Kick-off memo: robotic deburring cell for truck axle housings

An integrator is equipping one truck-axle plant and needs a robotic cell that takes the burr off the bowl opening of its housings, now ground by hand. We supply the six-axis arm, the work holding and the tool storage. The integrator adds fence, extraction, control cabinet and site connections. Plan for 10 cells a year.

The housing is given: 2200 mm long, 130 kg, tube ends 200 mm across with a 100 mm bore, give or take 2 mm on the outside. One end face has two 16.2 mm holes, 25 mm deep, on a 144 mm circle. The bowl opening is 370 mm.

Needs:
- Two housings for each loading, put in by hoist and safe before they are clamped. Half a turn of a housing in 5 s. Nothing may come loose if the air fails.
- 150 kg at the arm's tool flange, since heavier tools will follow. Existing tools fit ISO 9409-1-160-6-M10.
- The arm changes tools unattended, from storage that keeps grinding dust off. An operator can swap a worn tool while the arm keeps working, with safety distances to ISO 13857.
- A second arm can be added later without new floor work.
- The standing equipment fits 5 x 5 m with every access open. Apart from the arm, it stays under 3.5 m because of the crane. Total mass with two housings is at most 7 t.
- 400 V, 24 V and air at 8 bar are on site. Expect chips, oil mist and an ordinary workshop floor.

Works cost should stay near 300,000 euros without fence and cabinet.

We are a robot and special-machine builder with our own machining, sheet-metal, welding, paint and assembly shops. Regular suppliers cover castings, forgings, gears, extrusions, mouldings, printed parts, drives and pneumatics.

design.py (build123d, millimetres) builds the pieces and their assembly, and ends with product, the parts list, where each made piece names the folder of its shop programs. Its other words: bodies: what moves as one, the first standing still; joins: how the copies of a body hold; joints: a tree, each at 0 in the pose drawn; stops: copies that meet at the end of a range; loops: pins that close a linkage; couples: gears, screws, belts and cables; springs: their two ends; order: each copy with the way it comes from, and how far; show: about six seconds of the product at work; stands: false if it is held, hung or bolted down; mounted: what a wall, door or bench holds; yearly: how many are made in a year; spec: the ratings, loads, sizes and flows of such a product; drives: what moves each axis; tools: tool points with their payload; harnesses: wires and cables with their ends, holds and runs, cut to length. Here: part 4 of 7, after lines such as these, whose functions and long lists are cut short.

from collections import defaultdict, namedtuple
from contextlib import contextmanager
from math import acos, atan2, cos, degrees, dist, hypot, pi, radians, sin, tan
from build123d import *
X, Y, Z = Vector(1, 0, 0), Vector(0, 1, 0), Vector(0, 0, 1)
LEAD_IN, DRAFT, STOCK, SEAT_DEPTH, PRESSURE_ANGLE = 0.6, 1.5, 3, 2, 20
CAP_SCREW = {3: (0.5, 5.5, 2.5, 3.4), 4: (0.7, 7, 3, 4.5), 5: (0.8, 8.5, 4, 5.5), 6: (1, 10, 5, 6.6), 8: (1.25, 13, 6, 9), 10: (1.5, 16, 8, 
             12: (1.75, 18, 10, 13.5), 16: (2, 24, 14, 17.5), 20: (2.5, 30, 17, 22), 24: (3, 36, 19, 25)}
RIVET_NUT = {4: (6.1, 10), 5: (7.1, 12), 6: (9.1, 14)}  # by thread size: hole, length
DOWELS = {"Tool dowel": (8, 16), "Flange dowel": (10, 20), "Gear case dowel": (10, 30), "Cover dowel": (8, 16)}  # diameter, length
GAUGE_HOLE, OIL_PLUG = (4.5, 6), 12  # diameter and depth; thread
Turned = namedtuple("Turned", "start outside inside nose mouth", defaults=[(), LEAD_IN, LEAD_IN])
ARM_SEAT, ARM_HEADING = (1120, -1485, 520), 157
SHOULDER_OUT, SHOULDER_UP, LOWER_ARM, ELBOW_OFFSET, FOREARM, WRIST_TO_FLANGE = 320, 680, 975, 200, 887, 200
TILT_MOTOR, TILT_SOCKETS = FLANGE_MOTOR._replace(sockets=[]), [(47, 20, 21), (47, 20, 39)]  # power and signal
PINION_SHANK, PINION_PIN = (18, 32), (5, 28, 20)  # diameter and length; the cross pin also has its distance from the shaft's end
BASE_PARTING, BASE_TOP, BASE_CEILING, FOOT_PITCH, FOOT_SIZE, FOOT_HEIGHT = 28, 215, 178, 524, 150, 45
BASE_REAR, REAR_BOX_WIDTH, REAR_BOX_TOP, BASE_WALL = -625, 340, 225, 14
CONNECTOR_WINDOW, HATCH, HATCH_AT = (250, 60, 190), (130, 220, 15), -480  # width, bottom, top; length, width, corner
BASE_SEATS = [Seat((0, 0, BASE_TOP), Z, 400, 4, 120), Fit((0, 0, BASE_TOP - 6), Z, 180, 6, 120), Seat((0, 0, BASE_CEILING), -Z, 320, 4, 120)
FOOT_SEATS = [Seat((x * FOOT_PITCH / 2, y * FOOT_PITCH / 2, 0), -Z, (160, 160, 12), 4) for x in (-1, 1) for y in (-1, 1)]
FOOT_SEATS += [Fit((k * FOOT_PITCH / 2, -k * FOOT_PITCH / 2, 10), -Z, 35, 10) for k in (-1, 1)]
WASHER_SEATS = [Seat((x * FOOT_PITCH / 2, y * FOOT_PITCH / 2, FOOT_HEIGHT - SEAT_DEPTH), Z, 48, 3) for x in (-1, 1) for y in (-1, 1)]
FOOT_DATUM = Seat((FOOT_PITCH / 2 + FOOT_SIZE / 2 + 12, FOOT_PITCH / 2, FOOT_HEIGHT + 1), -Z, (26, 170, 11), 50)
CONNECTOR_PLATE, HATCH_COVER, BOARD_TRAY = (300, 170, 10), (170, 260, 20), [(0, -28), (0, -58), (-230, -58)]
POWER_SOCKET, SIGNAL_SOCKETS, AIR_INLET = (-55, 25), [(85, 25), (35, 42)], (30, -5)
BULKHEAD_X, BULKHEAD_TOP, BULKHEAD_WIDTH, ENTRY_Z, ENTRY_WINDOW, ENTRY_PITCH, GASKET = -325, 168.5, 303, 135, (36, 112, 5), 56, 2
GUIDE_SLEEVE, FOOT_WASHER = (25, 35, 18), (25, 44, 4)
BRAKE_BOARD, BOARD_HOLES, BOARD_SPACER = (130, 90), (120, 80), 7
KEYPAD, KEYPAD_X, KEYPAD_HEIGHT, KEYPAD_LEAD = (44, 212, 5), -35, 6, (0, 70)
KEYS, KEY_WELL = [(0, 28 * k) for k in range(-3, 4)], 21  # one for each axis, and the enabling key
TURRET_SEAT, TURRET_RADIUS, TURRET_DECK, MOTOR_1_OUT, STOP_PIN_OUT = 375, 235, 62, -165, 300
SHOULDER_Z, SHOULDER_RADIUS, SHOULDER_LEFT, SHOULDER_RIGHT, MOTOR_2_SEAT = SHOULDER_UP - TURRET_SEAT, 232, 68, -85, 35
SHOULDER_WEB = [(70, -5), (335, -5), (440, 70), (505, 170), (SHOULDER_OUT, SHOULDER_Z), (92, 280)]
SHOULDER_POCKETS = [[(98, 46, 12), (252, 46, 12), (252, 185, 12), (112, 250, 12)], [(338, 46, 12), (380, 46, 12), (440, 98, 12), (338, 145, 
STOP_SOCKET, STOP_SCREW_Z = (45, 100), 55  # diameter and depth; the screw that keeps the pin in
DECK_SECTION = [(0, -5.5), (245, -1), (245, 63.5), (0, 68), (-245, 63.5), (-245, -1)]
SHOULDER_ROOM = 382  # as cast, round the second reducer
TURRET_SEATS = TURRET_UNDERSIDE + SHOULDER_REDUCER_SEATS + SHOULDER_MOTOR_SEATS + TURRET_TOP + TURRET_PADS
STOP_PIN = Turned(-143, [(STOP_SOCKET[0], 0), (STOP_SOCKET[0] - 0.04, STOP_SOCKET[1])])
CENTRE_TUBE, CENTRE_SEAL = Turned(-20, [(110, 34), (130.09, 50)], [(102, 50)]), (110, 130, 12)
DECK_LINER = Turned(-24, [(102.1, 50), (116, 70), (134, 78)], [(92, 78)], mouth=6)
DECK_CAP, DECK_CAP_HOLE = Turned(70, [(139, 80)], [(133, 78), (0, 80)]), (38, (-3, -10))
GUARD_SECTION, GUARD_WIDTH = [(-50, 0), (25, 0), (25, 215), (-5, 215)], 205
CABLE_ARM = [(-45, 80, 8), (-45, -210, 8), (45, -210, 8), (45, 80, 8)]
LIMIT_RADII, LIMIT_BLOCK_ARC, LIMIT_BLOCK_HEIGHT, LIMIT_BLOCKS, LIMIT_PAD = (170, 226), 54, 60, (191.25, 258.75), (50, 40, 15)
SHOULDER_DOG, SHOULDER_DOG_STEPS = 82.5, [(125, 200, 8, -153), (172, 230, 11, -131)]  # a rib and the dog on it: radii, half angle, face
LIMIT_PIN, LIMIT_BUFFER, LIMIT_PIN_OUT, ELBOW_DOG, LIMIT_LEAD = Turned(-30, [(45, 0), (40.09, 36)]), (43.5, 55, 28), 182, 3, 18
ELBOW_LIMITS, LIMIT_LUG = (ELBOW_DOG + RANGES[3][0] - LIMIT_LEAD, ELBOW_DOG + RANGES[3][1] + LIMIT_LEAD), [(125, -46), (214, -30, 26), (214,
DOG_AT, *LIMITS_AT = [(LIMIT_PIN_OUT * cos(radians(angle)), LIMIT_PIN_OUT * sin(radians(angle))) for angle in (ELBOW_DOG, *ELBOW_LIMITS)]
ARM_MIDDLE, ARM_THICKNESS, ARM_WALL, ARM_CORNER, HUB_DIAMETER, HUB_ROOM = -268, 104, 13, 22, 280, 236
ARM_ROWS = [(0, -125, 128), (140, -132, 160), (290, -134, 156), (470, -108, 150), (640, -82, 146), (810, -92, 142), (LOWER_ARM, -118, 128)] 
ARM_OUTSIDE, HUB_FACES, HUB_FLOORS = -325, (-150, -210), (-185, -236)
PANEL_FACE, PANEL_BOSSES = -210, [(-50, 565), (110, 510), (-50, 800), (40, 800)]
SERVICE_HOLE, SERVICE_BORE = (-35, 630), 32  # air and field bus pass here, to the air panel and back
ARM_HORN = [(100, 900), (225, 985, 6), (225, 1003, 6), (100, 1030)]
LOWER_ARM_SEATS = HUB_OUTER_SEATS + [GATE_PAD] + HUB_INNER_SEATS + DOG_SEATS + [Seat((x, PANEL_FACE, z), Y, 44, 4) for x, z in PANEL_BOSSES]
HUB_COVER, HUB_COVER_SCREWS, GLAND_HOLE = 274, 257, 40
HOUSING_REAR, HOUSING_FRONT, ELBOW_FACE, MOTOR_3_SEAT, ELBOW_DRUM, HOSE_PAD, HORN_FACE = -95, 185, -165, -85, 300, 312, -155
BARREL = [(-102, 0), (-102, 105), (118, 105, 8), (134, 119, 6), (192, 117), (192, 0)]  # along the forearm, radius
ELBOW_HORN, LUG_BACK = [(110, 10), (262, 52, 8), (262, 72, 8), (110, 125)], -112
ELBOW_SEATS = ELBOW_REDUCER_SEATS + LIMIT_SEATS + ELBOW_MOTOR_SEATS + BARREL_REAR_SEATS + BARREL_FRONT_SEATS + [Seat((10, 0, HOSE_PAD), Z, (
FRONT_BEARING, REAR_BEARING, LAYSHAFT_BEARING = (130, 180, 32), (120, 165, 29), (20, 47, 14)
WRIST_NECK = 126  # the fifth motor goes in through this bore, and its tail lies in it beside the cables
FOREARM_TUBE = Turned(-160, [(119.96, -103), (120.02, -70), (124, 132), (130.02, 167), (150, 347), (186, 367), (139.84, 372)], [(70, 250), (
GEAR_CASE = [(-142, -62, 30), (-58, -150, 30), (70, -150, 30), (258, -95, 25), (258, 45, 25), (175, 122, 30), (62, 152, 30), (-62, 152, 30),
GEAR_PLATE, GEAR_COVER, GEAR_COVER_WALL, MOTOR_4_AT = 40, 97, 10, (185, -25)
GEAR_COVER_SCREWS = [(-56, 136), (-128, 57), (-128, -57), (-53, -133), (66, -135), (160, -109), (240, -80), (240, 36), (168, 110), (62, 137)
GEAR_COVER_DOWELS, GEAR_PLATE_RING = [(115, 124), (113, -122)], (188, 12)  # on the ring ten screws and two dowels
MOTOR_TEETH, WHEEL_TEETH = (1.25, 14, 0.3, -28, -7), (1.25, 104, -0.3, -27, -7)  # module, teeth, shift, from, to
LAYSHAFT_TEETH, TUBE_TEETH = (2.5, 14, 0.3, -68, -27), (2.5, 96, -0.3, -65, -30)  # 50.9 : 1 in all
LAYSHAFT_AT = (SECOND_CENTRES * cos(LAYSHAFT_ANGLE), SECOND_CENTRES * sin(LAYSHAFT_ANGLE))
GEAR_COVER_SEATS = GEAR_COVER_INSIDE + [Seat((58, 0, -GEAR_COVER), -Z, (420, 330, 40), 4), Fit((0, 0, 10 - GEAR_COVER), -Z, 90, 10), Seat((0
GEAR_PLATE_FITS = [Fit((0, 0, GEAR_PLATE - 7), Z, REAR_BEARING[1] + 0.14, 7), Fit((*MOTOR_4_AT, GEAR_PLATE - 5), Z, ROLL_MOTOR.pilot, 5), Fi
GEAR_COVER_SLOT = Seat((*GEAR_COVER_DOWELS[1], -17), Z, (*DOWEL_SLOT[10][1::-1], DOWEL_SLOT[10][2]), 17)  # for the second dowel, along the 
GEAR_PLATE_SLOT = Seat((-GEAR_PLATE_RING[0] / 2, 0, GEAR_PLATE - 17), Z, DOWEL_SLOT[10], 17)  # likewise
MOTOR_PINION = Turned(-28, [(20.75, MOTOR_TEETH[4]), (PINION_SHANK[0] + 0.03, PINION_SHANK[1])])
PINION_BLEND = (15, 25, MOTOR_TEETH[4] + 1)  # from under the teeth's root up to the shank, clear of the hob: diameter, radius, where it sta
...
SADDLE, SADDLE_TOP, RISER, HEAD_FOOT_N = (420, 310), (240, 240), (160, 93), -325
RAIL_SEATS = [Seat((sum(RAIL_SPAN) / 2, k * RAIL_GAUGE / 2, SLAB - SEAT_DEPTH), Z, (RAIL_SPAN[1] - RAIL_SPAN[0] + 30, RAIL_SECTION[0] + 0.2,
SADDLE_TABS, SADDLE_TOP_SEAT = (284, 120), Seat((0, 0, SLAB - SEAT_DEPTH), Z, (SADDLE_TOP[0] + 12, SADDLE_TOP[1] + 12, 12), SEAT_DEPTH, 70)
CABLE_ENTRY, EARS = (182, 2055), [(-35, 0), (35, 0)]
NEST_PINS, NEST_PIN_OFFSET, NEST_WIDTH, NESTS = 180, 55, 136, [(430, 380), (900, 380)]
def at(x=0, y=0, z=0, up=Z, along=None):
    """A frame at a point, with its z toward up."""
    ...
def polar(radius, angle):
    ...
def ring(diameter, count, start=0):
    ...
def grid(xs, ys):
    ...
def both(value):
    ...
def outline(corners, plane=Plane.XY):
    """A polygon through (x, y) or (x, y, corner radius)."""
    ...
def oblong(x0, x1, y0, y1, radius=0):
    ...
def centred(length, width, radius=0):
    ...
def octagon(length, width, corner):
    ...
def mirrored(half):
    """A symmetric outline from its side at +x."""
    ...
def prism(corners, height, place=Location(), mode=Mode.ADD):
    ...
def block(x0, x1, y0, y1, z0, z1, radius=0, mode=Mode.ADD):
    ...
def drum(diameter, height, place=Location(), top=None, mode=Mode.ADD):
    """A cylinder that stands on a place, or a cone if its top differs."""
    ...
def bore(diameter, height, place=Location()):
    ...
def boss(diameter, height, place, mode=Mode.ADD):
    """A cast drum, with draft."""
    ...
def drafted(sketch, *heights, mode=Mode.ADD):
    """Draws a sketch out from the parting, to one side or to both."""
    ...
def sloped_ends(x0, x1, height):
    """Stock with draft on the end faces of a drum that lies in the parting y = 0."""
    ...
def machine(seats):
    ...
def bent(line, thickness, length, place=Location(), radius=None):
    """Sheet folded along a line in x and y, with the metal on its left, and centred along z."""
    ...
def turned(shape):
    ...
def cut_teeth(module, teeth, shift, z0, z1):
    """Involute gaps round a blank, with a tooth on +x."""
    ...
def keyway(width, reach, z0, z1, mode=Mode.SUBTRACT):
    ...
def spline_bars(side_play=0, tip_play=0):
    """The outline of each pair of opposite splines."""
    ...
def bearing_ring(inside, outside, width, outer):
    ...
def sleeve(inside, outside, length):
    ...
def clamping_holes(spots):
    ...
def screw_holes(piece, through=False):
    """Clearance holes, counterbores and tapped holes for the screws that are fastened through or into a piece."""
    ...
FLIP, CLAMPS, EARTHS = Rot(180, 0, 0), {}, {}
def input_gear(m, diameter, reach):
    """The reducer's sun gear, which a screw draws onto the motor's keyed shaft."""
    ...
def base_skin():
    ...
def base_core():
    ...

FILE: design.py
def make_base():
    """A ribbed drum on four feet, open below, with the connector box behind."""
    with BuildPart() as piece:
        add(base_skin())
        add(base_core(), mode=Mode.SUBTRACT)
        machine(FOOT_SEATS + [FOOT_DATUM] + BASE_SEATS + WASHER_SEATS)
        screw_holes("Base")
    return piece.part


def make_connector_plate():
    with BuildPart() as piece:
        prism(centred(*CONNECTOR_PLATE), 4)
        prism(centred(84, 36, 3), 4, Pos(*POWER_SOCKET), Mode.SUBTRACT)
        for spot in SIGNAL_SOCKETS:
            bore(23, 4, Pos(*spot))
        bore(17, 4, Pos(*AIR_INLET))
        screw_holes("Connector plate", through=True)
    return piece.part


def make_board_tray():
    with BuildPart() as piece:
        bent(BOARD_TRAY[::-1], 3, 230)
        screw_holes("Board tray", through=True)
    return piece.part


def entry_frame(*bores):
    """A split frame with two inserts, each pierced for its bundle or left blind."""
    block(-30, 30, -73, 73, 0, 16, 5)
    for y, diameter in zip(both(ENTRY_PITCH / 2), bores):
        prism(centred(40, 52), 5, Pos(0, y, 11), Mode.SUBTRACT)
        if diameter:
            bore(diameter, 16, Pos(0, y))


def make_box_floor():
    """Shuts the connector box below and toward the drum. Like the connector plate, it is bedded in sealant all round."""
    with BuildPart() as piece:
        bent([(BASE_REAR + 3, BASE_PARTING - 3), (BULKHEAD_X, BASE_PARTING - 3), (BULKHEAD_X, BULKHEAD_TOP)], 3, REAR_BOX_WIDTH - 2, at(up=-Y))
        for side in both(1):
            block(BULKHEAD_X - 12, BULKHEAD_X, *sorted((side * BULKHEAD_WIDTH / 2, side * REAR_BOX_WIDTH)), 0, BULKHEAD_TOP, mode=Mode.SUBTRACT)
        prism(centred(*ENTRY_WINDOW), 3, at(BULKHEAD_X, 0, ENTRY_Z, up=-X, along=Z), Mode.SUBTRACT)
        screw_holes("Box floor", through=True)
    return piece.part


def make_box_entry_frame():
    with BuildPart() as piece:
        entry_frame(MAINS_BUNDLE, RESOLVER_BUNDLE)
        screw_holes("Box entry frame")
    return piece.part


def make_hatch_cover():
    """Carries the brake release keys, and comes off to reach the battery."""
    with BuildPart() as piece:
        prism(centred(*HATCH_COVER), 3)
        bore(26, 3, Pos(KEYPAD_X, 0) * Pos(*KEYPAD_LEAD))
        screw_holes("Hatch cover", through=True)
    return piece.part


def make_brake_keypad():
    with BuildPart() as piece:
        prism(centred(*KEYPAD), KEYPAD_HEIGHT)
        for spot in KEYS:
            drum(16, 2, Pos(*spot, KEYPAD_HEIGHT))
        screw_holes("Brake keypad")
    return piece.part


def make_key_guard():
    """Each key lies 4 mm down in a well of its own, so that a finger presses one and a boot none."""
    with BuildPart() as piece:
        prism(centred(*KEYPAD), 6)
        for spot in KEYS:
            bore(KEY_WELL, 6, Pos(*spot))
        screw_holes("Key guard", through=True)
    return piece.part


def make_hatch_gasket():
    with BuildPart() as piece:
        prism(centred(*HATCH_COVER), GASKET)
        prism(centred(*HATCH), GASKET, mode=Mode.SUBTRACT)
        screw_holes("Hatch gasket", through=True)
    return piece.part


def make_power_socket():
    with BuildPart() as piece:
        block(-56, 56, -23, 23, 0, 5, 4)
        block(-43, 43, -21, 21, 5, 29, 4)
        block(-40, 40, -17, 17, -20, 0)
        block(-39, 39, -17, 17, 15, 29, mode=Mode.SUBTRACT)
        screw_holes("Power socket")
    return piece.part


def make_panel_socket():
    with BuildPart() as piece:
        block(-18, 18, -18, 18, 0, 3, 3)
        turned(Turned(-14, [(22.5, 22)], [(0, 10), (19, 22)]))
        drum(15, 22)
        screw_holes("Panel socket")
    return piece.part


def make_air_inlet():
    with BuildPart() as piece:
        block(-16, 16, -16, 16, 0, 3, 3)
        turned(Turned(-14, [(16.5, 26)], [(7.8, 5), (10, 26)]))
        screw_holes("Air inlet")
    return piece.part


def make_brake_release_board():
    with BuildPart() as piece:
        prism(centred(*BRAKE_BOARD), 1.6)
        screw_holes("Brake release board")
    return piece.part


def make_measuring_board():
    with BuildPart() as piece:
        prism(centred(*BRAKE_BOARD), 1.6)
        block(-52, 52, -34, 5, 1.6, 16)
        block(-30, 30, 10, 36, 1.6, 24, 5)
        screw_holes("Measuring board")
    return piece.part


def make_board_spacer():
    with BuildPart() as piece:
        sleeve(3.4, 7, BOARD_SPACER)
    return piece.part


def make_earth_terminal():
    with BuildPart() as piece:
        block(-20, 20, -6, 6, 0, 4, 3)
        block(-8, 8, -6, 6, 4, 16)
        screw_holes("Earth terminal")
    return piece.part


def rivet_nut(size):
    """Flush in its wall; the collar that is upset behind the wall is left off"""
    drum(*RIVET_NUT[size], FLIP)


def make_rivet_nut_m4():
    with BuildPart() as piece:
        rivet_nut(4)
        screw_holes("Rivet nut M4")
    return piece.part


def make_rivet_nut_m5():
    with BuildPart() as piece:
        rivet_nut(5)
        screw_holes("Rivet nut M5")
    return piece.part


def make_rivet_nut_m6():
    with BuildPart() as piece:
        rivet_nut(6)
        screw_holes("Rivet nut M6")
    return piece.part


# ---- Arm: turning frame, from its face on the first reducer


def turret_skin():
    with BuildSketch() as plan:
        Circle(TURRET_RADIUS)
        with Locations((MOTOR_1_OUT, 0)):
            RectangleRounded(215, 210, 40)
    with BuildSketch(Plane.XZ) as shoulder:
        Polygon(*SHOULDER_WEB, align=None)
        with Locations((SHOULDER_OUT, SHOULDER_Z)):
            Circle(SHOULDER_RADIUS)
    with BuildPart() as skin:
        prism(DECK_SECTION, 600, at(-300, up=X))
        extrude(plan.sketch, 100, both=True, mode=Mode.INTERSECT)
        drafted(shoulder.sketch, STOCK - SHOULDER_RIGHT, -SHOULDER_LEFT)
        drum(340, SHOULDER_LEFT - MOTOR_2_SEAT, at(SHOULDER_OUT, MOTOR_2_SEAT + STOCK, SHOULDER_Z, up=Y), top=366, mode=Mode.SUBTRACT)
    return skin.part


def turret_core():
    with BuildPart() as core:
        for pocket in SHOULDER_POCKETS:
            prism(pocket, 136, at(0, 48, up=-Y))
        bore(446, 136, at(SHOULDER_OUT, 48, SHOULDER_Z, up=-Y))
        drum(122, 170, Pos(MOTOR_1_OUT, 0, 26))
        drum(384, 112, Pos(0, 0, -80))
        drum(STOP_SOCKET[0] - 2 * STOCK, STOP_SOCKET[1] - STOCK + 60, Pos(STOP_PIN_OUT, 0, -60))
        drum(120, 170, Pos(0, 0, -20))
        drum(SHOULDER_ROOM, 165, at(SHOULDER_OUT, 8, SHOULDER_Z, up=-Y))
        drum(122, 110, at(SHOULDER_OUT, 0, SHOULDER_Z, up=Y))
    return core.part


def make_turning_frame():
    """The deck on the first reducer and the shoulder ring round the second."""
    with BuildPart() as piece:
        add(turret_skin())
        add(turret_core(), mode=Mode.SUBTRACT)
        machine(TURRET_SEATS)
        screw_holes("Turning frame")
    return piece.part


def make_stop_pin():
    """Bar as sold, quenched and tempered to a yield of 650 MPa; the drive's peak bends it with 430 MPa. In a crash it folds at 77 kN,
    which takes up 1600 J in 10 degrees and leaves its socket at 200 MPa, and is then replaced."""
    with BuildPart() as piece:
        turned(STOP_PIN)
        screw_holes("Stop pin")
    return piece.part


def make_centre_tube():
    """Leads the harness through the oil of the first reducer; its lower end turns in a lip seal."""
    with BuildPart() as piece:
        turned(CENTRE_TUBE)
    return piece.part


def make_deck_liner():
    """Keeps the trunk off the centre tube and the cast hole of the deck."""
    with BuildPart() as piece:
        turned(DECK_LINER)
    return piece.part


def make_deck_cap():
    """Keeps chips out of the cable way of axis 1; its slit is left off"""
    with BuildPart() as piece:
        turned(DECK_CAP)
        bore(DECK_CAP_HOLE[0], DECK_CAP.outside[0][1], Pos(*DECK_CAP_HOLE[1]))
    return piece.part


def make_centre_seal():
    with BuildPart() as piece:
        lip_seal(*CENTRE_SEAL)
    return piece.part


def make_cable_guard():
    with BuildPart() as piece:
        bent(GUARD_SECTION, 4, GUARD_WIDTH)
        screw_holes("Cable guard", through=True)
    return piece.part


def make_cable_arm():
    with BuildPart() as piece:
        prism(CABLE_ARM, 8)
        screw_holes("Cable arm", through=True)
    return piece.part


# ---- Arm: lower arm, from axis 2


def arm_sections(wall=0):
    """Sections of the lower arm's beam, or of its hollow; the sides lean in from the parting."""
    half, radius = ARM_THICKNESS / 2 - wall, ARM_CORNER - wall
    lean = half * tan(radians(2 * DRAFT))
    return [outline([(front - wall, 0), (front - wall - lean, half, radius), (rear + wall + lean, half, radius),
                     (rear + wall, 0), (rear + wall + lean, -half, radius), (front - wall - lean, -half, radius)], Plane((0, ARM_MIDDLE, z)))
            for z, rear, front in ARM_ROWS]


def lower_arm_skin():
    with BuildPart() as skin:
        loft(arm_sections())
        for z, face in zip((0, LOWER_ARM), HUB_FACES):
            boss(HUB_DIAMETER, face + STOCK - ARM_MIDDLE, at(0, ARM_MIDDLE, z, up=Y))
            boss(HUB_DIAMETER, ARM_MIDDLE - ARM_OUTSIDE + STOCK, at(0, ARM_MIDDLE, z, up=-Y))
        for x, z in PANEL_BOSSES:
            boss(36, 15, at(x, PANEL_FACE + STOCK - 15, z, up=Y))
        drafted(outline(ARM_HORN, Plane.XZ.offset(-ARM_MIDDLE)), 22, -22)
        boss(68, HUB_FACES[1] + STOCK - ARM_MIDDLE, at(DOG_AT[0], ARM_MIDDLE, LOWER_ARM + DOG_AT[1], up=Y))
        for root, reach, half, face in SHOULDER_DOG_STEPS:
            dog = [(*polar(radius, SHOULDER_DOG + side * half), 6) for radius, side in ((root, -1), (reach, -1), (reach, 1), (root, 1))]
            drafted(outline(dog, Plane.XZ.offset(-ARM_MIDDLE)), ARM_MIDDLE - face)
        drafted(outline(oblong(-22, 22, -147, -130), Plane.XZ.offset(-ARM_MIDDLE)), 18, -18)
    return skin.part


def lower_arm_core():
    with BuildPart() as core:
        loft(arm_sections(ARM_WALL))
        for z, floor in zip((0, LOWER_ARM), HUB_FLOORS):
            bore(HUB_DIAMETER - 10, 200, at(0, -150, z, up=-Y))
            drum(HUB_ROOM, 220, at(0, floor - STOCK, z, up=-Y))
            drum(92, 200, at(0, ARM_MIDDLE, z, up=Y))
        block(-55, 75, ARM_MIDDLE - 34, ARM_MIDDLE + 26, 0, LOWER_ARM, 12)
    return core.part


def make_lower_arm():
    """A waisted hollow beam between two hubs; the harness runs inside."""
    with BuildPart() as piece:
        add(lower_arm_skin())
        add(lower_arm_core(), mode=Mode.SUBTRACT)
        machine(LOWER_ARM_SEATS)
        bore(SERVICE_BORE, 30, at(SERVICE_HOLE[0], PANEL_FACE, SERVICE_HOLE[1], up=-Y))
        screw_holes("Lower arm")
    return piece.part


def make_hub_cover():
    """One of two halves that close round the laid harness."""
    with BuildPart() as piece:
        drum(HUB_COVER, 3)
        bore(GLAND_HOLE, 3)
        split(bisect_by=Plane.ZX.offset(0.2))
        screw_holes("Hub cover", through=True)
    return piece.part


def make_limit_block():
    """Sits under three screws of the second reducer; the lower arm's dog meets its pad."""
    with BuildPart() as piece:
        revolve(outline(oblong(*LIMIT_RADII, 0, LIMIT_BLOCK_HEIGHT), Plane.XZ.rotated((0, 0, -LIMIT_BLOCK_ARC / 2))), Axis.Z, LIMIT_BLOCK_ARC)
        screw_holes("Limit block")
    return piece.part


def make_limit_pad():
    with BuildPart() as piece:
        prism(centred(*LIMIT_PAD[:2], 3), LIMIT_PAD[2])
    return piece.part


def make_limit_pin():
    with BuildPart() as piece:
        turned(LIMIT_PIN)
    return piece.part


def make_limit_buffer():
    with BuildPart() as piece:
        sleeve(*LIMIT_BUFFER)
    return piece.part


# ---- Arm: elbow housing and the gears of axis 4, from axis 3


def elbow_skin():
    with BuildPart() as skin:
        revolve(outline(BARREL, Plane((0, 0, ELBOW_OFFSET))), Axis((0, 0, ELBOW_OFFSET), X))
        sloped_ends(HOUSING_REAR, HOUSING_FRONT, 400)
        boss(ELBOW_DRUM, STOCK - ELBOW_FACE, at(up=-Y))
        drafted(outline(oblong(-70, 90, 200, HOSE_PAD + 5, 10), Plane.XZ), 55, -55)
        drafted(outline(oblong(-85, 110, 90, 215, 20), Plane.XZ), 130)
        drafted(outline(ELBOW_HORN, Plane.XZ.offset(-HORN_FACE - 40)), 40)
        for angle, back in zip(ELBOW_LIMITS, (LUG_BACK, 0)):
            drafted(outline(LIMIT_LUG, Plane(at(0, back, up=-Y) * Rot(0, 0, angle))), back + STOCK - ELBOW_FACE)
    return skin.part


def elbow_core():
    with BuildPart() as core:
        drum(156, 460, at(-185, 0, ELBOW_OFFSET, up=X))
        prism([(-170, -170), (170, -170), (170, -20), (112, 10, 15), (112, 96, 30), (-170, 96)], 130, at(0, MOTOR_3_SEAT + STOCK + 130, up=-Y))
        block(-100, 100, MOTOR_3_SEAT - 2, -70, 80, 93)
        drum(122, 60, at(0, -60, up=-Y))
        drum(232, 120, at(0, -112, up=-Y))
    return core.part


def make_elbow_housing():
    """The drum of the third reducer under the barrel in which the forearm turns."""
    with BuildPart() as piece:
        add(elbow_skin())
        add(elbow_core(), mode=Mode.SUBTRACT)
        machine(ELBOW_SEATS)
        screw_holes("Elbow housing")
    return piece.part


def make_front_bearing_outer_ring():
    with BuildPart() as piece:
        bearing_ring(*FRONT_BEARING, outer=True)
    return piece.part


def make_front_bearing_inner_ring():
    with BuildPart() as piece:
        bearing_ring(*FRONT_BEARING, outer=False)
    return piece.part


def make_rear_bearing_outer_ring():
    with BuildPart() as piece:
        bearing_ring(*REAR_BEARING, outer=True)
    return piece.part


def make_rear_bearing_inner_ring():
    with BuildPart() as piece:
        bearing_ring(*REAR_BEARING, outer=False)
    return piece.part


def make_layshaft_bearing_outer_ring():
    with BuildPart() as piece:
        bearing_ring(*LAYSHAFT_BEARING, outer=True)
    return piece.part


def make_layshaft_bearing_inner_ring():
    with BuildPart() as piece:
        bearing_ring(*LAYSHAFT_BEARING, outer=False)
    return piece.part


def lip_seal(shaft, outside, width):
    a, b = shaft / 2, outside / 2
    revolve(outline([(b, 0), (b, width), (a + 1, width), (a, 3), (a, 1), (a + 3, 1), (a + 3, width - 2), (b - 2, width - 2), (b - 2, 0)], Plane.XZ), Axis.Z)


def make_front_seal():
    with BuildPart() as piece:
        lip_seal(shaft=150, outside=180, width=15)
    return piece.part


def make_rear_seal():
    with BuildPart() as piece:
        lip_seal(shaft=70, outside=90, width=10)
    return piece.part


def make_forearm_shim():
    with BuildPart() as piece:
        sleeve(120.2, 138, 1)
    return piece.part


def make_layshaft_shim():
    with BuildPart() as piece:
        sleeve(20.2, 28, 1)
    return piece.part


def make_oil_plug():
    with BuildPart() as piece:
        drum(OIL_PLUG, 12, FLIP)
        drum(17, 4)
        prism(ring(7, 6), 3, Pos(0, 0, 1), Mode.SUBTRACT)
    return piece.part


def make_forearm_tube():
    with BuildPart() as piece:
        turned(FOREARM_TUBE)
        screw_holes("Forearm tube")
    return piece.part


def make_gear_plate():
    """Dowelled to the housing and to its cover; carries the motor and the layshaft."""
    with BuildPart() as piece:
        prism(GEAR_CASE, GEAR_PLATE)
        bore(150, GEAR_PLATE)
        bore(40, GEAR_PLATE, Pos(*MOTOR_4_AT))
        bore(40, 15, Pos(*LAYSHAFT_AT))
        machine(GEAR_PLATE_FITS + [GEAR_PLATE_SLOT])
        screw_holes("Gear plate")
    return piece.part


def gear_cover_skin():
    with BuildPart() as skin:
        drafted(outline(GEAR_CASE, Plane.XY.offset(STOCK)), -GEAR_COVER - 2 * STOCK)
    return skin.part


def gear_cover_core():
    room = offset(outline(GEAR_CASE, Plane.XY.offset(STOCK)), -GEAR_COVER_WALL)
    with BuildPart() as core:
        drafted(room, 14 - GEAR_COVER - STOCK)
        for x, y in GEAR_COVER_SCREWS + GEAR_COVER_DOWELS:
            boss(32, GEAR_COVER + 5, Pos(x, y, -GEAR_COVER), Mode.SUBTRACT)
        boss(68, 30, Pos(*LAYSHAFT_AT, -GEAR_COVER), Mode.SUBTRACT)
    return core.part


def make_gear_cover():
    """The joint faces round the oil, here and under motors and reducers, are closed with liquid gasket."""
    with BuildPart() as piece:
        add(gear_cover_skin())
        add(gear_cover_core(), mode=Mode.SUBTRACT)
        machine(GEAR_COVER_SEATS + [GEAR_COVER_SLOT])
        screw_holes("Gear cover")
    return piece.part


def make_gear_case_dowel():
    with BuildPart() as piece:
        drum(*DOWELS["Gear case dowel"])
    return piece.part


def make_motor_pinion():
    """Case-hardened up to the pin's soft end. The shank blends into the teeth's root with no shoulder at the mouth of its fit, and bends with 70 MPa rated and 180 MPa at the peak."""
    with BuildPart() as piece:
        neck, radius, z = PINION_BLEND
        turned(MOTOR_PINION)
        with BuildSketch(Plane.XZ):
            with Locations((neck / 2 + radius, z)):
                Circle(radius)
                Rectangle(2 * radius, 2 * radius, align=(Align.CENTER, Align.MIN), mode=Mode.INTERSECT)
                Rectangle(2 * radius, z - MOTOR_TEETH[4], align=(Align.CENTER, Align.MAX))
        revolve(axis=Axis.Z, mode=Mode.SUBTRACT)
        cut_teeth(*MOTOR_TEETH)
        bore(PINION_PIN[0], 20, at(-10, 0, PINION_PIN[2], up=X))
    return piece.part


def make_pinion_pin():
    with BuildPart() as piece:
        drum(*PINION_PIN[:2])
    return piece.part


def make_layshaft():
    with BuildPart() as piece:
        turned(LAYSHAFT)
        cut_teeth(*LAYSHAFT_TEETH)
        machine([KEY_SEAT])
    return piece.part


def make_layshaft_key():
    with BuildPart() as piece:
        prism(centred(*KEY_SEAT.size), LAYSHAFT_KEY[1])
    return piece.part


def make_layshaft_wheel():
    with BuildPart() as piece:
        turned(LAYSHAFT_WHEEL)
        cut_teeth(*WHEEL_TEETH)
        keyway(*WHEEL_KEYWAY)
    return piece.part


def make_tube_gear():
    """Its hub preloads the forearm's bearings through a shim; its sleeve leads the cables through the oil."""
    with BuildPart() as piece:
        turned(TUBE_GEAR)
        cut_teeth(*TUBE_TEETH)
        screw_holes("Tube gear")
    return piece.part


def make_tube_liner():
    """Keeps the wrist's cables off the turning bore of the tube gear."""
    with BuildPart() as piece:
        turned(TUBE_LINER)
    return piece.part


# ---- Arm: wrist, from the wrist centre


def wrist_skin():
    with BuildPart() as skin:
        drum(186, 63, at(WRIST_REAR - 7, up=X))
        sloped_ends(WRIST_REAR, WRIST_REAR + 49, 200)
        drafted(outline(WRIST_OUTLINE, Plane.XZ), *both(WRIST_SIDE + STOCK))
    return skin.part


def wrist_core():
    root = [(FORK_ROOT - 50, -118), (FORK_ROOT, -66, 20), (FORK_ROOT, 66, 20), (FORK_ROOT - 50, 118), (130, 118), (130, -118)]
    with BuildPart() as core:
        prism(root, 2 * FORK_GAP, at(0, FORK_GAP, up=-Y))
        for rear, y, depth in ((-470, 180, 275), (-460, -MOTOR_5_SEAT - STOCK, 73)):
            prism(oblong(rear, -208, -62, 62, 15), depth, at(0, y, up=-Y))
        prism(oblong(PINION_X - 64, -208, -62, 62, 15), 360, at(0, 180, up=-Y))
        drum(WRIST_NECK, 140, at(-590, up=X))
        drum(SEAL_SHOULDER - 2 * STOCK, 360, at(0, 180, up=-Y))
        for x in (0, IDLER_X):
            drum(162, 60, at(x, -GEAR_FLOOR - STOCK, up=-Y))
        drum(162, 60, at(0, GEAR_FLOOR + STOCK, up=Y))
        prism(centred(284, 110, 17), 60, at(-85, GEAR_FLOOR + STOCK, up=Y))
    return core.part


def make_wrist_housing():
    """A fork with the room of the fifth motor behind it; gears run in oil in the left cheek, walled off from the motor, and cables lie in the right."""
    with BuildPart() as piece:
        add(wrist_skin())
        add(wrist_core(), mode=Mode.SUBTRACT)
        machine(WRIST_SEATS)
        screw_holes("Wrist housing")
    return piece.part


def wrist_cover_core():
    recess = offset(outline(COVER_OUTLINE, Plane.XY.offset(-STOCK)), -COVER_RIM)
    with BuildPart() as core:
        drafted(recess, COVER_HEIGHT - 7 + STOCK)
        for x, y in COVER_BOSSES:
            boss(22, COVER_HEIGHT + STOCK, at(x, y, COVER_HEIGHT, up=-Z), Mode.SUBTRACT)
    return core.part


def wrist_cover_skin():
    with BuildPart() as skin:
        drafted(outline(COVER_OUTLINE, Plane.XY.offset(-STOCK)), COVER_HEIGHT + STOCK)
        fillet(skin.edges().group_by(Axis.Z)[-1], 9)
        for x0, x1 in ((-465, -195), (-45, 70)):
            drafted(outline(oblong(x0, x1, -22, 22, 6), Plane.XY.offset(COVER_HEIGHT - 1)), 3)
    return skin.part


def make_wrist_cover():
    """Shuts the oil of axis 5: dowelled, and screwed all round onto liquid gasket."""
    with BuildPart() as piece:
        add(wrist_cover_skin())
        add(wrist_cover_core(), mode=Mode.SUBTRACT)
        machine(WRIST_COVER_SEATS + [PINION_RELIEF, WRIST_COVER_SLOT])
        screw_holes("Wrist cover")
    return piece.part


def make_cover_dowel():
    with BuildPart() as piece:
        drum(*DOWELS["Cover dowel"])
    return piece.part


def make_outlet_cover():
    """The same casting, drilled for the air and the field bus of the tool."""
    with BuildPart() as piece:
        add(wrist_cover_skin())
        add(wrist_cover_core(), mode=Mode.SUBTRACT)
        machine(WRIST_COVER_SEATS)
        for x, diameter in OUTLET_PORTS.values():
            bore(diameter, 12, Pos(WRIST_OUTLET) * Pos(x, 0) * FLIP)
        screw_holes("Outlet cover")
    return piece.part


def make_wrist_outlet():
    with BuildPart() as piece:
        block(-35, 35, -20, 20, 0, 4, 4)
        block(-22, 22, -19, 19, 4, 36, 3)
        screw_holes("Wrist outlet")
    return piece.part


def make_trunnion_bearing_outer_ring():
    with BuildPart() as piece:
        bearing_ring(*TRUNNION_BEARING, outer=True)
    return piece.part


def make_trunnion_bearing_inner_ring():
    with BuildPart() as piece:
        bearing_ring(*TRUNNION_BEARING, outer=False)
    return piece.part


def make_idler_bearing_outer_ring():
    with BuildPart() as piece:
        bearing_ring(*IDLER_BEARING, outer=True)
    return piece.part


def make_idler_bearing_inner_ring():
    with BuildPart() as piece:
        bearing_ring(*IDLER_BEARING, outer=False)
    return piece.part


def make_gear_trunnion():
    with BuildPart() as piece:
        turned(GEAR_TRUNNION)
        cut_teeth(*RIM_TEETH)
        screw_holes("Gear trunnion")
    return piece.part


def make_cable_trunnion():
    with BuildPart() as piece:
        turned(CABLE_TRUNNION)
        screw_holes("Cable trunnion")
    return piece.part

def make_idler():
    with BuildPart() as piece:
        turned(IDLER)
        cut_teeth(*IDLER_TEETH)
        screw_holes("Idler")
    return piece.part


def make_trunnion_dowel():
    with BuildPart() as piece:
        drum(*TRUNNION_DOWEL)
    return piece.part


def make_trunnion_shim():
    with BuildPart() as piece:
        sleeve(70.2, 80, 1)
    return piece.part


def make_trunnion_seal():
    with BuildPart() as piece:
        lip_seal(*TRUNNION_SEAL)
    return piece.part


def make_idler_stud():
    """Four M12 clamp its foot with 140 kN, which holds 1400 N m of tilt; the teeth give 860 at their peak."""
    with BuildPart() as piece:
        turned(IDLER_STUD)
        screw_holes("Idler stud")
    return piece.part


def make_idler_cap():
    with BuildPart() as piece:
        drum(80, 3)
        screw_holes("Idler cap", through=True)
    return piece.part


def make_idler_ring():
    """Shuts the bearing's outer ring in against the idler's lip."""
    with BuildPart() as piece:
        sleeve(*IDLER_RING)
        screw_holes("Idler ring", through=True)
    return piece.part


def make_tilt_pinion():
    with BuildPart() as piece:
        turned(TILT_PINION)
        cut_teeth(*PINION_TEETH)
        for corners in spline_bars(*SPLINE_PLAY):
            prism(corners, PINION_TEETH[4] - PINION_TEETH[3], Pos(0, 0, PINION_TEETH[3]), Mode.SUBTRACT)
    return piece.part


def make_pinion_cap():
    """Clamps the pinion against the shoulder of its shaft, which ends 0.2 mm short."""
    with BuildPart() as piece:
        drum(*PINION_CAP)
        screw_holes("Pinion cap", through=True)
    return piece.part


def make_motor_plate():
    """Shuts the oil off from the motor's room. It shifts lengthwise to set the backlash; the walls of its pocket back it against the tooth force."""
    with BuildPart() as piece:
        block(*MOTOR_PLATE[:4], 0, GEAR_FLOOR - MOTOR_5_SEAT, MOTOR_PLATE[4])
        machine([GEARBOX_PILOT])
        screw_holes("Motor plate", through=True)
    return piece.part


def make_tilt_gearbox():
    with BuildPart() as piece:
        block(*both(GEARBOX_HALF), *both(GEARBOX_HALF), -GEARBOX_LENGTH, 0, 14)
        drum(GEARBOX_PILOT.size - 0.03, 10)
        bore(40.1, GEARBOX_INPUT + 10, Pos(0, 0, -GEARBOX_INPUT))
        bore(71, 20.2, Pos(0, 0, -50.1))
        for diameter, depth in ((TILT_MOTOR.pilot, 5), (24, 50)):
            bore(diameter, depth, at(-GEARBOX_HALF, 0, -GEARBOX_INPUT, up=X))
        screw_holes("Tilt gearbox")
    return piece.part


def make_tilt_gearbox_shaft():
    with BuildPart() as piece:
        turned(Turned(12 - GEARBOX_INPUT, [(40, -50), (70, -30), (40, 14), (PINION_SPLINE[1], 43.8)]))
        for corners in spline_bars():
            prism(corners, 29, Pos(0, 0, 14))
        screw_holes("Tilt gearbox shaft")
    return piece.part


def make_tilt_gearbox_input_gear():
    with BuildPart() as piece:
        input_gear(TILT_MOTOR, 22, 48)
        screw_holes("Tilt gearbox input gear")
    return piece.part


def tilt_skin():
    with BuildPart() as skin:
        revolve(outline(TILT_BODY, Plane.XZ), Axis.X)
        for side in both(1):
            drum(192, TILT_SIDE + STOCK, at(up=Y * side), top=160)
        sloped_ends(TILT_REAR, TILT_FRONT, 200)
    return skin.part


def tilt_core():
    with BuildPart() as core:
        drum(TILT_ROOM, 400, at(-200, up=X))
    return core.part


def make_tilt_housing():
    """Swings between the cheeks and holds the sixth motor."""
    with BuildPart() as piece:
        add(tilt_skin())
        add(tilt_core(), mode=Mode.SUBTRACT)
        machine(TILT_SEATS)
        screw_holes("Tilt housing")
    return piece.part


def make_tilt_cover():
    with BuildPart() as piece:
        drum(TILT_COVER, 3)
        screw_holes("Tilt cover", through=True)
    return piece.part


def make_tool_flange():
    with BuildPart() as piece:
        turned(TOOL_FLANGE)
        screw_holes("Tool flange")
    return piece.part


def make_flange_dowel():
    with BuildPart() as piece:
        drum(*DOWELS["Flange dowel"])
    return piece.part


# ---- Arm: air panel and hose guide


def make_air_panel():
    with BuildPart() as piece:
        prism(PANEL, PANEL_THICKNESS)
        bore(ELBOW_DRUM + 4, PANEL_THICKNESS, Pos(0, LOWER_ARM))
        bore(92, PANEL_THICKNESS, Pos(55, 630))
        block(168, 206, 765, 825, 0, PANEL_THICKNESS, 18, Mode.SUBTRACT)
        screw_holes("Air panel", through=True)
    return piece.part


def make_air_tray():
    with BuildPart() as piece:
        bent(TRAY_SECTION, 2, TRAY_HEIGHT)
    return piece.part


def make_air_tray_bottom():
    with BuildPart() as piece:
        prism([(TRAY_SECTION[3][0] + 2, 0), (TRAY_SECTION[0][0] - 2, 0), (TRAY_SECTION[1][0] - 2, TRAY_SECTION[1][1] - 2, 2), (TRAY_SECTION[2][0] + 2, TRAY_SECTION[2][1] - 2, 2)], 2)
    return piece.part


def make_precision_regulator():
    with BuildPart() as piece:
        block(-42, 42, -14, 14, 0, 4, 4)
        block(-27, 27, -32, 32, 0, 54, 6)
        drum(46, 28, at(0, 32, 28, up=Y))
        drum(34, 58, at(0, 32, 28, up=Y))
        screw_holes("Precision regulator")
    return piece.part


def make_filter_regulator():
    with BuildPart() as piece:
        block(-42, 42, -14, 14, 0, 4, 4)
        block(-26, 26, -35, 45, 0, 52, 6)
        drum(40, 50, at(0, -35, 28, up=-Y), top=32)
        drum(34, 22, at(0, 45, 28, up=Y))
        drum(40, 135, at(-50, 32, 30, up=X))
        drum(18, 45, at(85, 32, 30, up=X))
        drum(38, 7, Pos(0, 10, 52))
        screw_holes("Filter regulator")
    return piece.part


def make_bus_module():
    with BuildPart() as piece:
        block(-72, 72, -27, 27, 0, 4, 8)
        block(-58, 58, -27, 27, 0, 28, 4)
        for x, y in grid((-42, -14, 14, 42), both(13)):
            drum(15, 9, Pos(x, y, 28))
        screw_holes("Bus module")
    return piece.part


def make_line_filter():
    with BuildPart() as piece:
        block(-12, 12, -30, 30, 0, 4, 4)
        block(-12, 12, -10, 10, 0, 20)
        drum(22, 190, at(-95, 0, 26, up=X))
        for x in (-95, 55):
            prism(ring(34, 6), 40, at(x, 0, 26, up=X))
        drum(17, 2 * FILTER_ELBOW, at(-FILTER_ELBOW, 0, 26, up=X))
        for x in both(FILTER_ELBOW):
            drum(20, 22, at(x, 11, 26, up=-Y))
        screw_holes("Line filter")
    return piece.part


def make_spindle_valve():
    with BuildPart() as piece:
        block(-12, 12, -30, 30, 0, 4, 4)
        block(-18, 18, -14, 14, 0, 38, 3)
        drum(18, 70, at(15, 0, 22, up=X))
        drum(32, 55, at(80, 0, 22, up=X), top=22)
        screw_holes("Spindle valve")
    return piece.part


def make_hose_plate():
    with BuildPart() as piece:
        prism(HOSE_PLATE, 6)
        prism(centred(10, 6, 2), 6, Pos(42, -100), Mode.SUBTRACT)  # for a cable tie
        screw_holes("Hose plate", through=True)
    return piece.part


def make_hose_bracket():
    with BuildPart() as piece:
        bent(HOSE_BRACKET[::-1], 4, HOSE_BRACKET_LENGTH)
        screw_holes("Hose bracket", through=True)
    return piece.part


def make_hose_guide():
    with BuildPart() as piece:
        block(-42, 42, -40, 40, 0, 8, 6)
        block(-20, 20, -38, 38, 8, 50)
        with Locations((0, 0, 66)):
            Sphere(52)
        drum(116, 36, at(-18, 0, 66, up=X))
        drum(66, 110, at(0, 0, 66, up=X))
        for x in (52, 72):
            drum(76, 10, at(x, 0, 66, up=X))
        bore(50, 180, at(-60, 0, 66, up=X))
        screw_holes("Hose guide")
    return piece.part


def make_hose_rail():
    """Rail and guide stand ready for a further hose package; the deburring tools need none."""
    with BuildPart() as piece:
        turned(HOSE_RAIL)
    return piece.part


def make_rail_clamp():
    with BuildPart() as piece:
        block(-15, 15, -30, 30, 0, 54, 3)
        bore(28, 30, at(-15, 0, 34, up=X))
        screw_holes("Rail clamp")
    return piece.part


# ---- Tool side of the flange


def make_union_rotor():
    with BuildPart() as piece:
        turned(UNION_ROTOR)
        block(-110, -CAMERA_FLAT, -45, 45, 30, 50, mode=Mode.SUBTRACT)
        machine([UNION_SLOT])
        screw_holes("Union rotor")
    return piece.part


def make_union_stator():
    with BuildPart() as piece:
        turned(UNION_STATOR)
        block(-9, 50, 99, STAY_POST[1], 1, 20)
        block(12, 50, 97, STAY_POST[1], 1, 29)
        drum(18, 52, Pos(*STAY_POST, -32))
        screw_holes("Union stator")
    return piece.part


def make_torque_stay():
    """Keeps the union's stator from turning with the flange."""
    with BuildPart() as piece:
        prism(mirrored(TORQUE_STAY), 8)
        bore(129, 8)
        screw_holes("Torque stay", through=True)
    return piece.part


def make_stay_sleeve():
    with BuildPart() as piece:
        sleeve(8.4, 14, STAY_SLEEVE)
    return piece.part


def make_force_sensor():
    with BuildPart() as piece:
        turned(Turned(-5, [(59.95, 0), (190, 14), (180, 46), (190, SENSOR_HEIGHT)], [(48, 14), (60, SENSOR_HEIGHT)]))
        block(85, 135, -30, 30, 10, 50, 6)
        for y in both(14):
            drum(18, 18, at(135, y, 30, up=X))
        machine([TOOL_SLOTS[1]])
        screw_holes("Force sensor")
    return piece.part


def make_changer_adapter():
    with BuildPart() as piece:
        turned(CHANGER_ADAPTER)
        machine([TOOL_SLOTS[1]])
        screw_holes("Changer adapter")
    return piece.part


def make_tool_dowel():
    with BuildPart() as piece:
        drum(*DOWELS["Tool dowel"])
    return piece.part


def make_changer_master():
    with BuildPart() as piece:
        turned(Turned(-5, [(39.95, 0), (190, 15), (170, MASTER_HEIGHT), (70, MASTER_HEIGHT + 25)]))
        for x, y in ring(*MASTER_SCREWS):
            bore(22, MASTER_HEIGHT, Pos(x, y, 15))
        block(78, 125, -45, 45, 12, MASTER_HEIGHT, 6)
        block(-25, 35, -112, -78, 25, MASTER_HEIGHT, 5)
        machine([TOOL_SLOTS[-1]])
        screw_holes("Changer master")
    return piece.part


def make_changer_tool_plate():
    with BuildPart() as piece:
        turned(Turned(0, [(170, 30), (140, TOOL_PLATE_HEIGHT)], [(70, 26), (0, TOOL_PLATE_HEIGHT)]))
        block(78, 120, -45, 45, 0, 34, 6)
        for x, y in ring(*MASTER_SCREWS):
            bore(22, 30, Pos(x, y))
        screw_holes("Changer tool plate")
    return piece.part


def make_parking_plate():
    """The tool hangs by it in its nest, on two pins."""
    with BuildPart() as piece:
        prism(centred(*PARKING_PLATE), 10)
        for x in both(NEST_PINS / 2):
            bore(10.5, 10, Pos(x, NEST_PIN_OFFSET))
        screw_holes("Parking plate", through=True)
    return piece.part


def make_tool_foot():
    with BuildPart() as piece:
        turned(TOOL_FOOT)
        screw_holes("Tool foot")
    return piece.part


def make_tool_blade():
    with BuildPart() as piece:
        prism(TOOL_BLADE, 20)
        screw_holes("Tool blade", through=True)
    return piece.part


def make_deburring_spindle():
    with BuildPart() as piece:
        turned(Turned(38, [(62, 155), (52, 170)], [(0, 70), (16.1, 89.9), (31, 120.1), (16.1, 170)]))
        block(-18, 18, -24, -10, -25, 45)
        screw_holes("Deburring spindle")
    return piece.part


def make_spindle_rotor():
    with BuildPart() as piece:
        turned(Turned(72, [(16, 90), (30, 120), (16, 200), (6, 225)]))
        drum(10, 18, Pos(0, 0, 222), top=3)
    return piece.part


def make_camera_bracket():
    with BuildPart() as piece:
        bent(CAMERA_BRACKET[::-1], 6, 96, Pos(0, 0, 79))
        block(-110, -90, -100, 40, 75, 130, mode=Mode.SUBTRACT)
        block(-250, -125, CAMERA_AT[1] - 10, CAMERA_AT[1] + 10, 0, 45, mode=Mode.SUBTRACT)
        bore(22, 6, at(*CAMERA_AT, up=Y))
        screw_holes("Camera bracket", through=True)
    return piece.part


def make_locating_camera():
    with BuildPart() as piece:
        block(-48, 48, -38, 38, 0, 4, 6)
        prism(octagon(90, 76, 22), 45)
        drum(58, 70)
        screw_holes("Locating camera")
    return piece.part


# ---- What holds the arm's harness


def cable_clamp(diameter):
    block(-12, 12, -30, 30, 0, CLAMP_TOP, 3)
    bore(diameter, 24, at(-12, 0, CLAMP_HEIGHT, up=X))


def make_trunk_clamp():
    with BuildPart() as piece:
        cable_clamp(TRUNK)
        screw_holes("Trunk clamp")
    return piece.part


def make_arm_clamp():
    with BuildPart() as piece:
        cable_clamp(ARM_BUNDLE)
        screw_holes("Arm clamp")
    return piece.part


def make_wrist_clamp():
    with BuildPart() as piece:
        cable_clamp(WRIST_BUNDLE)
        screw_holes("Wrist clamp")
    return piece.part


def make_clamp_bridge():
    """Spans the fifth motor's room; the clamp is closed round the cables before the bridge goes in."""
    with BuildPart() as piece:
        prism(centred(*CLAMP_BRIDGE), 6)
        screw_holes("Clamp bridge", through=True)
    return piece.part


def make_lead_drum():
    """Turns with axis 5; the sixth motor's lead is tied to it and winds round it like a clock spring."""
    (diameter, wall, height), (start, stop) = LEAD_DRUM, LEAD_DRUM_ARC
    with BuildPart() as piece:
        sleeve(CABLE_TRUNNION.inside[0][0], diameter, wall)
        revolve(outline(oblong(diameter / 2 - wall, diameter / 2, 0, height, 1), Plane.XZ.rotated((0, 0, start))), Axis.Z, stop - start)
        prism(centred(5, 2), 2 * wall, Rot(0, 0, LEAD_TIE[0]) * at(diameter / 2 - 1.5 * wall, 0, LEAD_TIE[1] - 5, up=X), Mode.SUBTRACT)
        screw_holes("Lead drum")
    return piece.part


def make_lead_clamp():
    with BuildPart() as piece:
        block(-7, 7, -15, 15, 0, 20, 2)
        bore(LEAD_BUNDLE, 14, at(-7, 0, LEAD_CLAMP_HEIGHT, up=X))
        screw_holes("Lead clamp")
    return piece.part


def make_plug_bracket():
    """Holds the panel plugs of the sixth motor's lead, power and resolver apart."""
    with BuildPart() as piece:
        bent(PLUG_BRACKET, 2, 50)
        prism(centred(15, 11), 2, at(0, *PLUG_PLACES["power"], up=X, along=Z), Mode.SUBTRACT)
        bore(11.5, 2, at(0, *PLUG_PLACES["signal"], up=X))
        screw_holes("Plug bracket", through=True)
    return piece.part


def make_cable_gland():
    with BuildPart() as piece:
        turned(Turned(-3, [(GLAND_HOLE - 0.4, 0), (70, 5), (34, GLAND_LENGTH)], [(ARM_BUNDLE + 10, 8), (ARM_BUNDLE, GLAND_LENGTH)]))
        screw_holes("Cable gland")
    return piece.part


def make_elbow_cable_arm():
    """Stands so far out on the elbow's horn that it passes the lower arm and its panel at both ends of axis 3."""
    with BuildPart() as piece:
        bent(ELBOW_CABLE_ARM, 8, 60)
        screw_holes("Elbow cable arm", through=True)
    return piece.part


# ---- Floor frame and pedestal


def make_beam_web():
    with BuildPart() as piece:
        block(0, BEAM_HALF, 0, BEAM_TOP - SLAB, 0, WEB)
        block(*WEB_SLOT, 0, WEB, 8, Mode.SUBTRACT)
        block(*WEB_WINDOW, 0, WEB, 20, Mode.SUBTRACT)
    return piece.part


def make_beam_bulkhead():
    with BuildPart() as piece:
        block(BEAM_FRONT + WEB, BEAM_REAR - WEB, 0, BEAM_TOP - SLAB, 0, WEB)
        block(130, 480, 40, 180, 0, WEB, 15, Mode.SUBTRACT)
    return piece.part


def make_beam_top():
    with BuildPart() as piece:
        block(0, BEAM_HALF, BEAM_FRONT, BEAM_REAR, 0, SLAB)
        screw_holes("Beam top", through=True)
    return piece.part


def make_beam_foot():
    with BuildPart() as piece:
        block(0, BEAM_FOOT[0], *both(BEAM_FOOT[1] / 2), 0, SLAB)
        bore(26, SLAB, Pos(65, 0))
    return piece.part


def make_foot_gusset():
    with BuildPart() as piece:
        prism(FOOT_GUSSET, SLAB)
    return piece.part


def hat_beam(side):
    """A hat section with sloping skirts, open under the deck's cable hole and duct lid."""
    middle = BEAM_FRONT - SIDE_BEAM_LENGTH / 2
    bent(SIDE_BEAM, 8, SIDE_BEAM_LENGTH, radius=12)
    bore(CABLE_HOLE, 30, at(ARM_SEAT[0], 190, side * (middle - ARM_SEAT[1]), up=Y))
    for x0, x1, *span in DUCT_WINDOWS:
        prism(oblong(x0, x1, *[side * (y - middle) for y in span], 20), 30, at(0, 190, up=Y), Mode.SUBTRACT)


def make_side_beam():
    with BuildPart() as piece:
        hat_beam(1)
        screw_holes("Side beam", through=True)
    return piece.part


def make_left_side_beam():
    with BuildPart() as piece:
        hat_beam(-1)
        screw_holes("Left side beam", through=True)
    return piece.part


def make_side_beam_bulkhead():
    with BuildPart() as piece:
        prism([(SIDE_BEAM[0][0] - 9, 0), (SIDE_BEAM[1][0] - 6, 197, 14), (SIDE_BEAM[2][0] + 5, 197, 14), (SIDE_BEAM[3][0] + 9, 0)], WEB)
        block(*BULKHEAD_WINDOW, 0, WEB, 20, Mode.SUBTRACT)
    return piece.part


def make_anchor_plate():
    """Lies on the floor under the arm's seat; its anchors are set and tightened through the deck's cable hole."""
    with BuildPart() as piece:
        prism(centred(*ANCHOR_PLATE[:2]), ANCHOR_PLATE[2], Pos(0, SIDE_BEAM_END + WEB + ANCHOR_PLATE[1] / 2 - ARM_SEAT[1]))
        for spot in ring(*ANCHOR_RING):
            bore(CAP_SCREW[24][3], ANCHOR_PLATE[2], Pos(*spot))
    return piece.part


def make_anchor_tube():
    """Carries the pedestal's tube on down to the anchor plate."""
    with BuildPart() as piece:
        sleeve(PEDESTAL_TUBE[0] - 2 * PEDESTAL_TUBE[1], PEDESTAL_TUBE[0], DECK_TOP - SLAB - 8 - ANCHOR_PLATE[2])
        bore(WELL_PORT[0], PEDESTAL_TUBE[0], at(0, 0, WELL_PORT[1], up=-X))
    return piece.part


def make_deck_plate():
    with BuildPart() as piece:
        block(*DECK_EDGES, SIDE_BEAM_END, BEAM_FRONT, 0, SLAB)
        bore(CABLE_HOLE, SLAB, Pos(*ARM_SEAT[:2]))
        for window in DUCT_WINDOWS:
            block(*window, 0, SLAB, 20, Mode.SUBTRACT)
        screw_holes("Deck plate", through=True)
    return piece.part


def make_cross_deck():
    with BuildPart() as piece:
        bent([(BEAM_FRONT, DECK_TOP), (BEAM_FRONT - CROSS_DECK_DEPTH, DECK_TOP), (BEAM_FRONT - CROSS_DECK_DEPTH, 0)], 8, 2 * DECK_EDGES[0], radius=12)
        for side in both(1):
            prism([(side * x, z) for x, z in ((533, -1), (683, 200), (720, 200), (720, -1))], 40, at(BEAM_FRONT - CROSS_DECK_DEPTH + 30, up=-X, along=Z), Mode.SUBTRACT)
            block(BEAM_FRONT - CROSS_DECK_DEPTH, BEAM_FRONT - CROSS_DECK_DEPTH + 30, 199, DECK_TOP, *sorted((side * 682, side * 720)), mode=Mode.SUBTRACT)
    return piece.part


def make_duct_lid():
    with BuildPart() as piece:
        prism(centred(*DUCT_LID, 5), 3)
        screw_holes("Duct lid", through=True)
    return piece.part


def make_pedestal_foot():
    with BuildPart() as piece:
        prism(octagon(*PEDESTAL_FOOT), PEDESTAL_PLATE)
        bore(CABLE_HOLE, PEDESTAL_PLATE)
        screw_holes("Pedestal foot", through=True)
    return piece.part


def make_pedestal_tube():
    with BuildPart() as piece:
        drum(PEDESTAL_TUBE[0], PEDESTAL_HEIGHT)
        bore(PEDESTAL_TUBE[0] - 2 * PEDESTAL_TUBE[1], PEDESTAL_HEIGHT)
    return piece.part


def make_pedestal_rib():
    with BuildPart() as piece:
        block(0, PEDESTAL_RIB, 0, PEDESTAL_HEIGHT, 0, SLAB)
    return piece.part


def make_pedestal_head():
    with BuildPart() as piece:
        prism(octagon(*PEDESTAL_HEAD), PEDESTAL_PLATE)
        bore(CABLE_HOLE, PEDESTAL_PLATE)
        screw_holes("Pedestal head", through=True)
    return piece.part


def pedestal_pad_blank():
    with BuildPart() as blank:
        prism(centred(PAD[0], PAD[0], 45), PAD[1] + SEAT_DEPTH)
        bore(30, PAD[1] + SEAT_DEPTH)
    return blank.part


def make_pedestal_pad():
    """The four pads are faced and bored together on the welded pedestal."""
    with BuildPart() as piece:
        add(pedestal_pad_blank())
        machine(PAD_SEATS)
    return piece.part


def make_guide_sleeve():
    with BuildPart() as piece:
        sleeve(*GUIDE_SLEEVE)
    return piece.part


def make_foot_washer():
    with BuildPart() as piece:
        sleeve(*FOOT_WASHER)
    return piece.part


# ---- Tower; on each flank, n is measured out from the workpiece's axis and s up along it from the bowl


def make_tower_flange():
    with BuildPart() as piece:
        block(0, BEAM_HALF, *both(TOWER_DEPTH / 2 - BEAM_FRONT), 0, SLAB)
        screw_holes("Tower flange", through=True)
    return piece.part


def make_tower_front():
    with BuildPart() as piece:
        prism(TOWER_FACE, SKIN)
        prism(centred(*ENTRY_WINDOW), SKIN, Pos(*CABLE_ENTRY), Mode.SUBTRACT)
        screw_holes("Tower front", through=True)
    return piece.part


def make_tower_back():
    with BuildPart() as piece:
        prism(TOWER_FACE, SKIN)
        block(*MANHOLE, 0, SKIN, 60, Mode.SUBTRACT)
        prism(centred(*ENTRY_WINDOW), SKIN, Pos(*TOWER_ENTRY) * Rot(0, 0, 90), Mode.SUBTRACT)
        screw_holes("Tower back", through=True)
    return piece.part


def make_manhole_cover():
    with BuildPart() as piece:
        prism(centred(*MANHOLE_COVER), 3)
        screw_holes("Manhole cover", through=True)
    return piece.part


def make_tower_baffle():
    with BuildPart() as piece:
        prism(centred(2 * (COLUMN_HALF - SKIN), TOWER_INSIDE), SKIN)
        for x in both(320):
            prism(centred(*BAFFLE_WINDOW), SKIN, Pos(x, 0), Mode.SUBTRACT)
    return piece.part


def make_tie_comb():
    """Keeps the rising lines off the baffle's cut edge; each is tied to a tooth."""
    with BuildPart() as piece:
        block(-55, 55, -20, 0, 0, 3, 3)
        for x, _ in TOWER_LINES.values():
            block(x - COMB_TOOTH / 2, x + COMB_TOOTH / 2, -COMB_DROP, 0, 0, 3)
            block(x - 9, x + 9, -COMB_DROP, 10 - COMB_DROP, 0, 3, 2)
    return piece.part


def make_column_side():
    with BuildPart() as piece:
        block(TOWER_FOOT, int(COLUMN_TOP) - 2, *both(TOWER_INSIDE / 2), 0, SKIN)
        bore(60, SKIN, Pos(REST_LEAD_Z, 0))
        screw_holes("Column side", through=True)
    return piece.part


def make_wing_top():
    with BuildPart() as piece:
        block(COLUMN_HALF, int(WING_CORNER), *both(TOWER_INSIDE / 2), 0, SKIN)
        bore(60, SKIN, Pos(REST_LEAD_X, 0))
    return piece.part


def make_wing_end():
    with BuildPart() as piece:
        block(*WING_SPAN, *both(TOWER_INSIDE / 2), 0, SLAB)
        prism(centred(WING_COVER[0] - 70, WING_COVER[1] - 90, 30), SLAB, Pos(WING_COVER_S, 0), Mode.SUBTRACT)  # hand hole
        screw_holes("Wing end", through=True)
    return piece.part


def make_wing_cover():
    with BuildPart() as piece:
        prism(centred(*WING_COVER), 3)
        screw_holes("Wing cover", through=True)
    return piece.part


def make_wing_toe():
    with BuildPart() as piece:
        block(TOWER_FOOT, int(WING_TOE) - 8, *both(TOWER_INSIDE / 2), 0, SKIN)
    return piece.part


def flank_plate_blank():
    with BuildPart() as blank:
        block(*FLANK_SPAN, *both(TOWER_INSIDE / 2), 0, SLAB)
        bore(60, SLAB, Pos(HOSE_HOLE_S, 0))
    return blank.part


def make_flank_plate():
    with BuildPart() as piece:
        add(flank_plate_blank())
        machine(RAIL_SEATS)
        clamping_holes(grid(range(1000, FLANK_SPAN[1], 260), both(65)))
        screw_holes("Flank plate", through=True)
    return piece.part


def make_centre_strip():
    with BuildPart() as piece:
        block(*both(CENTRE_STRIP[0]), *CENTRE_STRIP[1:], 0, 3)
        screw_holes("Centre strip", through=True)
    return piece.part

def make_flank_cover():
    """Hides rails and cylinder; the saddle stands through its window, the cable passes the slot in its side."""
    with BuildPart() as piece:
        bent(mirrored([(TOWER_DEPTH / 2 + 3, -COVER_LAP), (TOWER_DEPTH / 2 + 3, COVER_DEPTH)]), 3, COVER_SPAN[1] - COVER_SPAN[0], Pos(0, 0, sum(COVER_SPAN) / 2))
        block(*both(SADDLE_TOP[1] / 2 + 4), COVER_DEPTH - 5, COVER_DEPTH, HEAD_S - SADDLE_TABS[0] / 2 - CLAMP_RESERVE - 4, HEAD_S + SADDLE_TABS[0] / 2 + HEAD_STROKE + 4, mode=Mode.SUBTRACT)
        prism(oblong(75, 150, HEAD_S - 45, HEAD_S + HEAD_STROKE + 60, 20), 420, at(-210, up=X), Mode.SUBTRACT)
        screw_holes("Flank cover", through=True)
    return piece.part


def make_flank_cover_end():
    with BuildPart() as piece:
        bent([(COVER_END_FLANGE, COVER_DEPTH - 3), (0, COVER_DEPTH - 3), (0, 0)], 3, TOWER_DEPTH - 6)
        screw_holes("Flank cover end", through=True)
    return piece.part


def make_apex_cap():
    with BuildPart() as piece:
        bent(mirrored(APEX_ROOF), 3, TOWER_DEPTH)
        screw_holes("Apex cap", through=True)
    return piece.part


def make_apex_gable():
    with BuildPart() as piece:
        prism(mirrored(APEX_TONGUE + APEX_ROOF), 3)
        screw_holes("Apex gable", through=True)
    return piece.part


def make_cap_clip():
    with BuildPart() as piece:
        prism(centred(*CAP_CLIP), 3)
        screw_holes("Cap clip", through=True)
    return piece.part


# ---- Positioner slides


def rail_section(play=0):
    half, height = RAIL_SECTION[0] / 2 + play, RAIL_SECTION[1] + play
    return mirrored([(half, 0), (half, 12 + play), (half - 4, 16), (half, 20 - play), (half, height)])
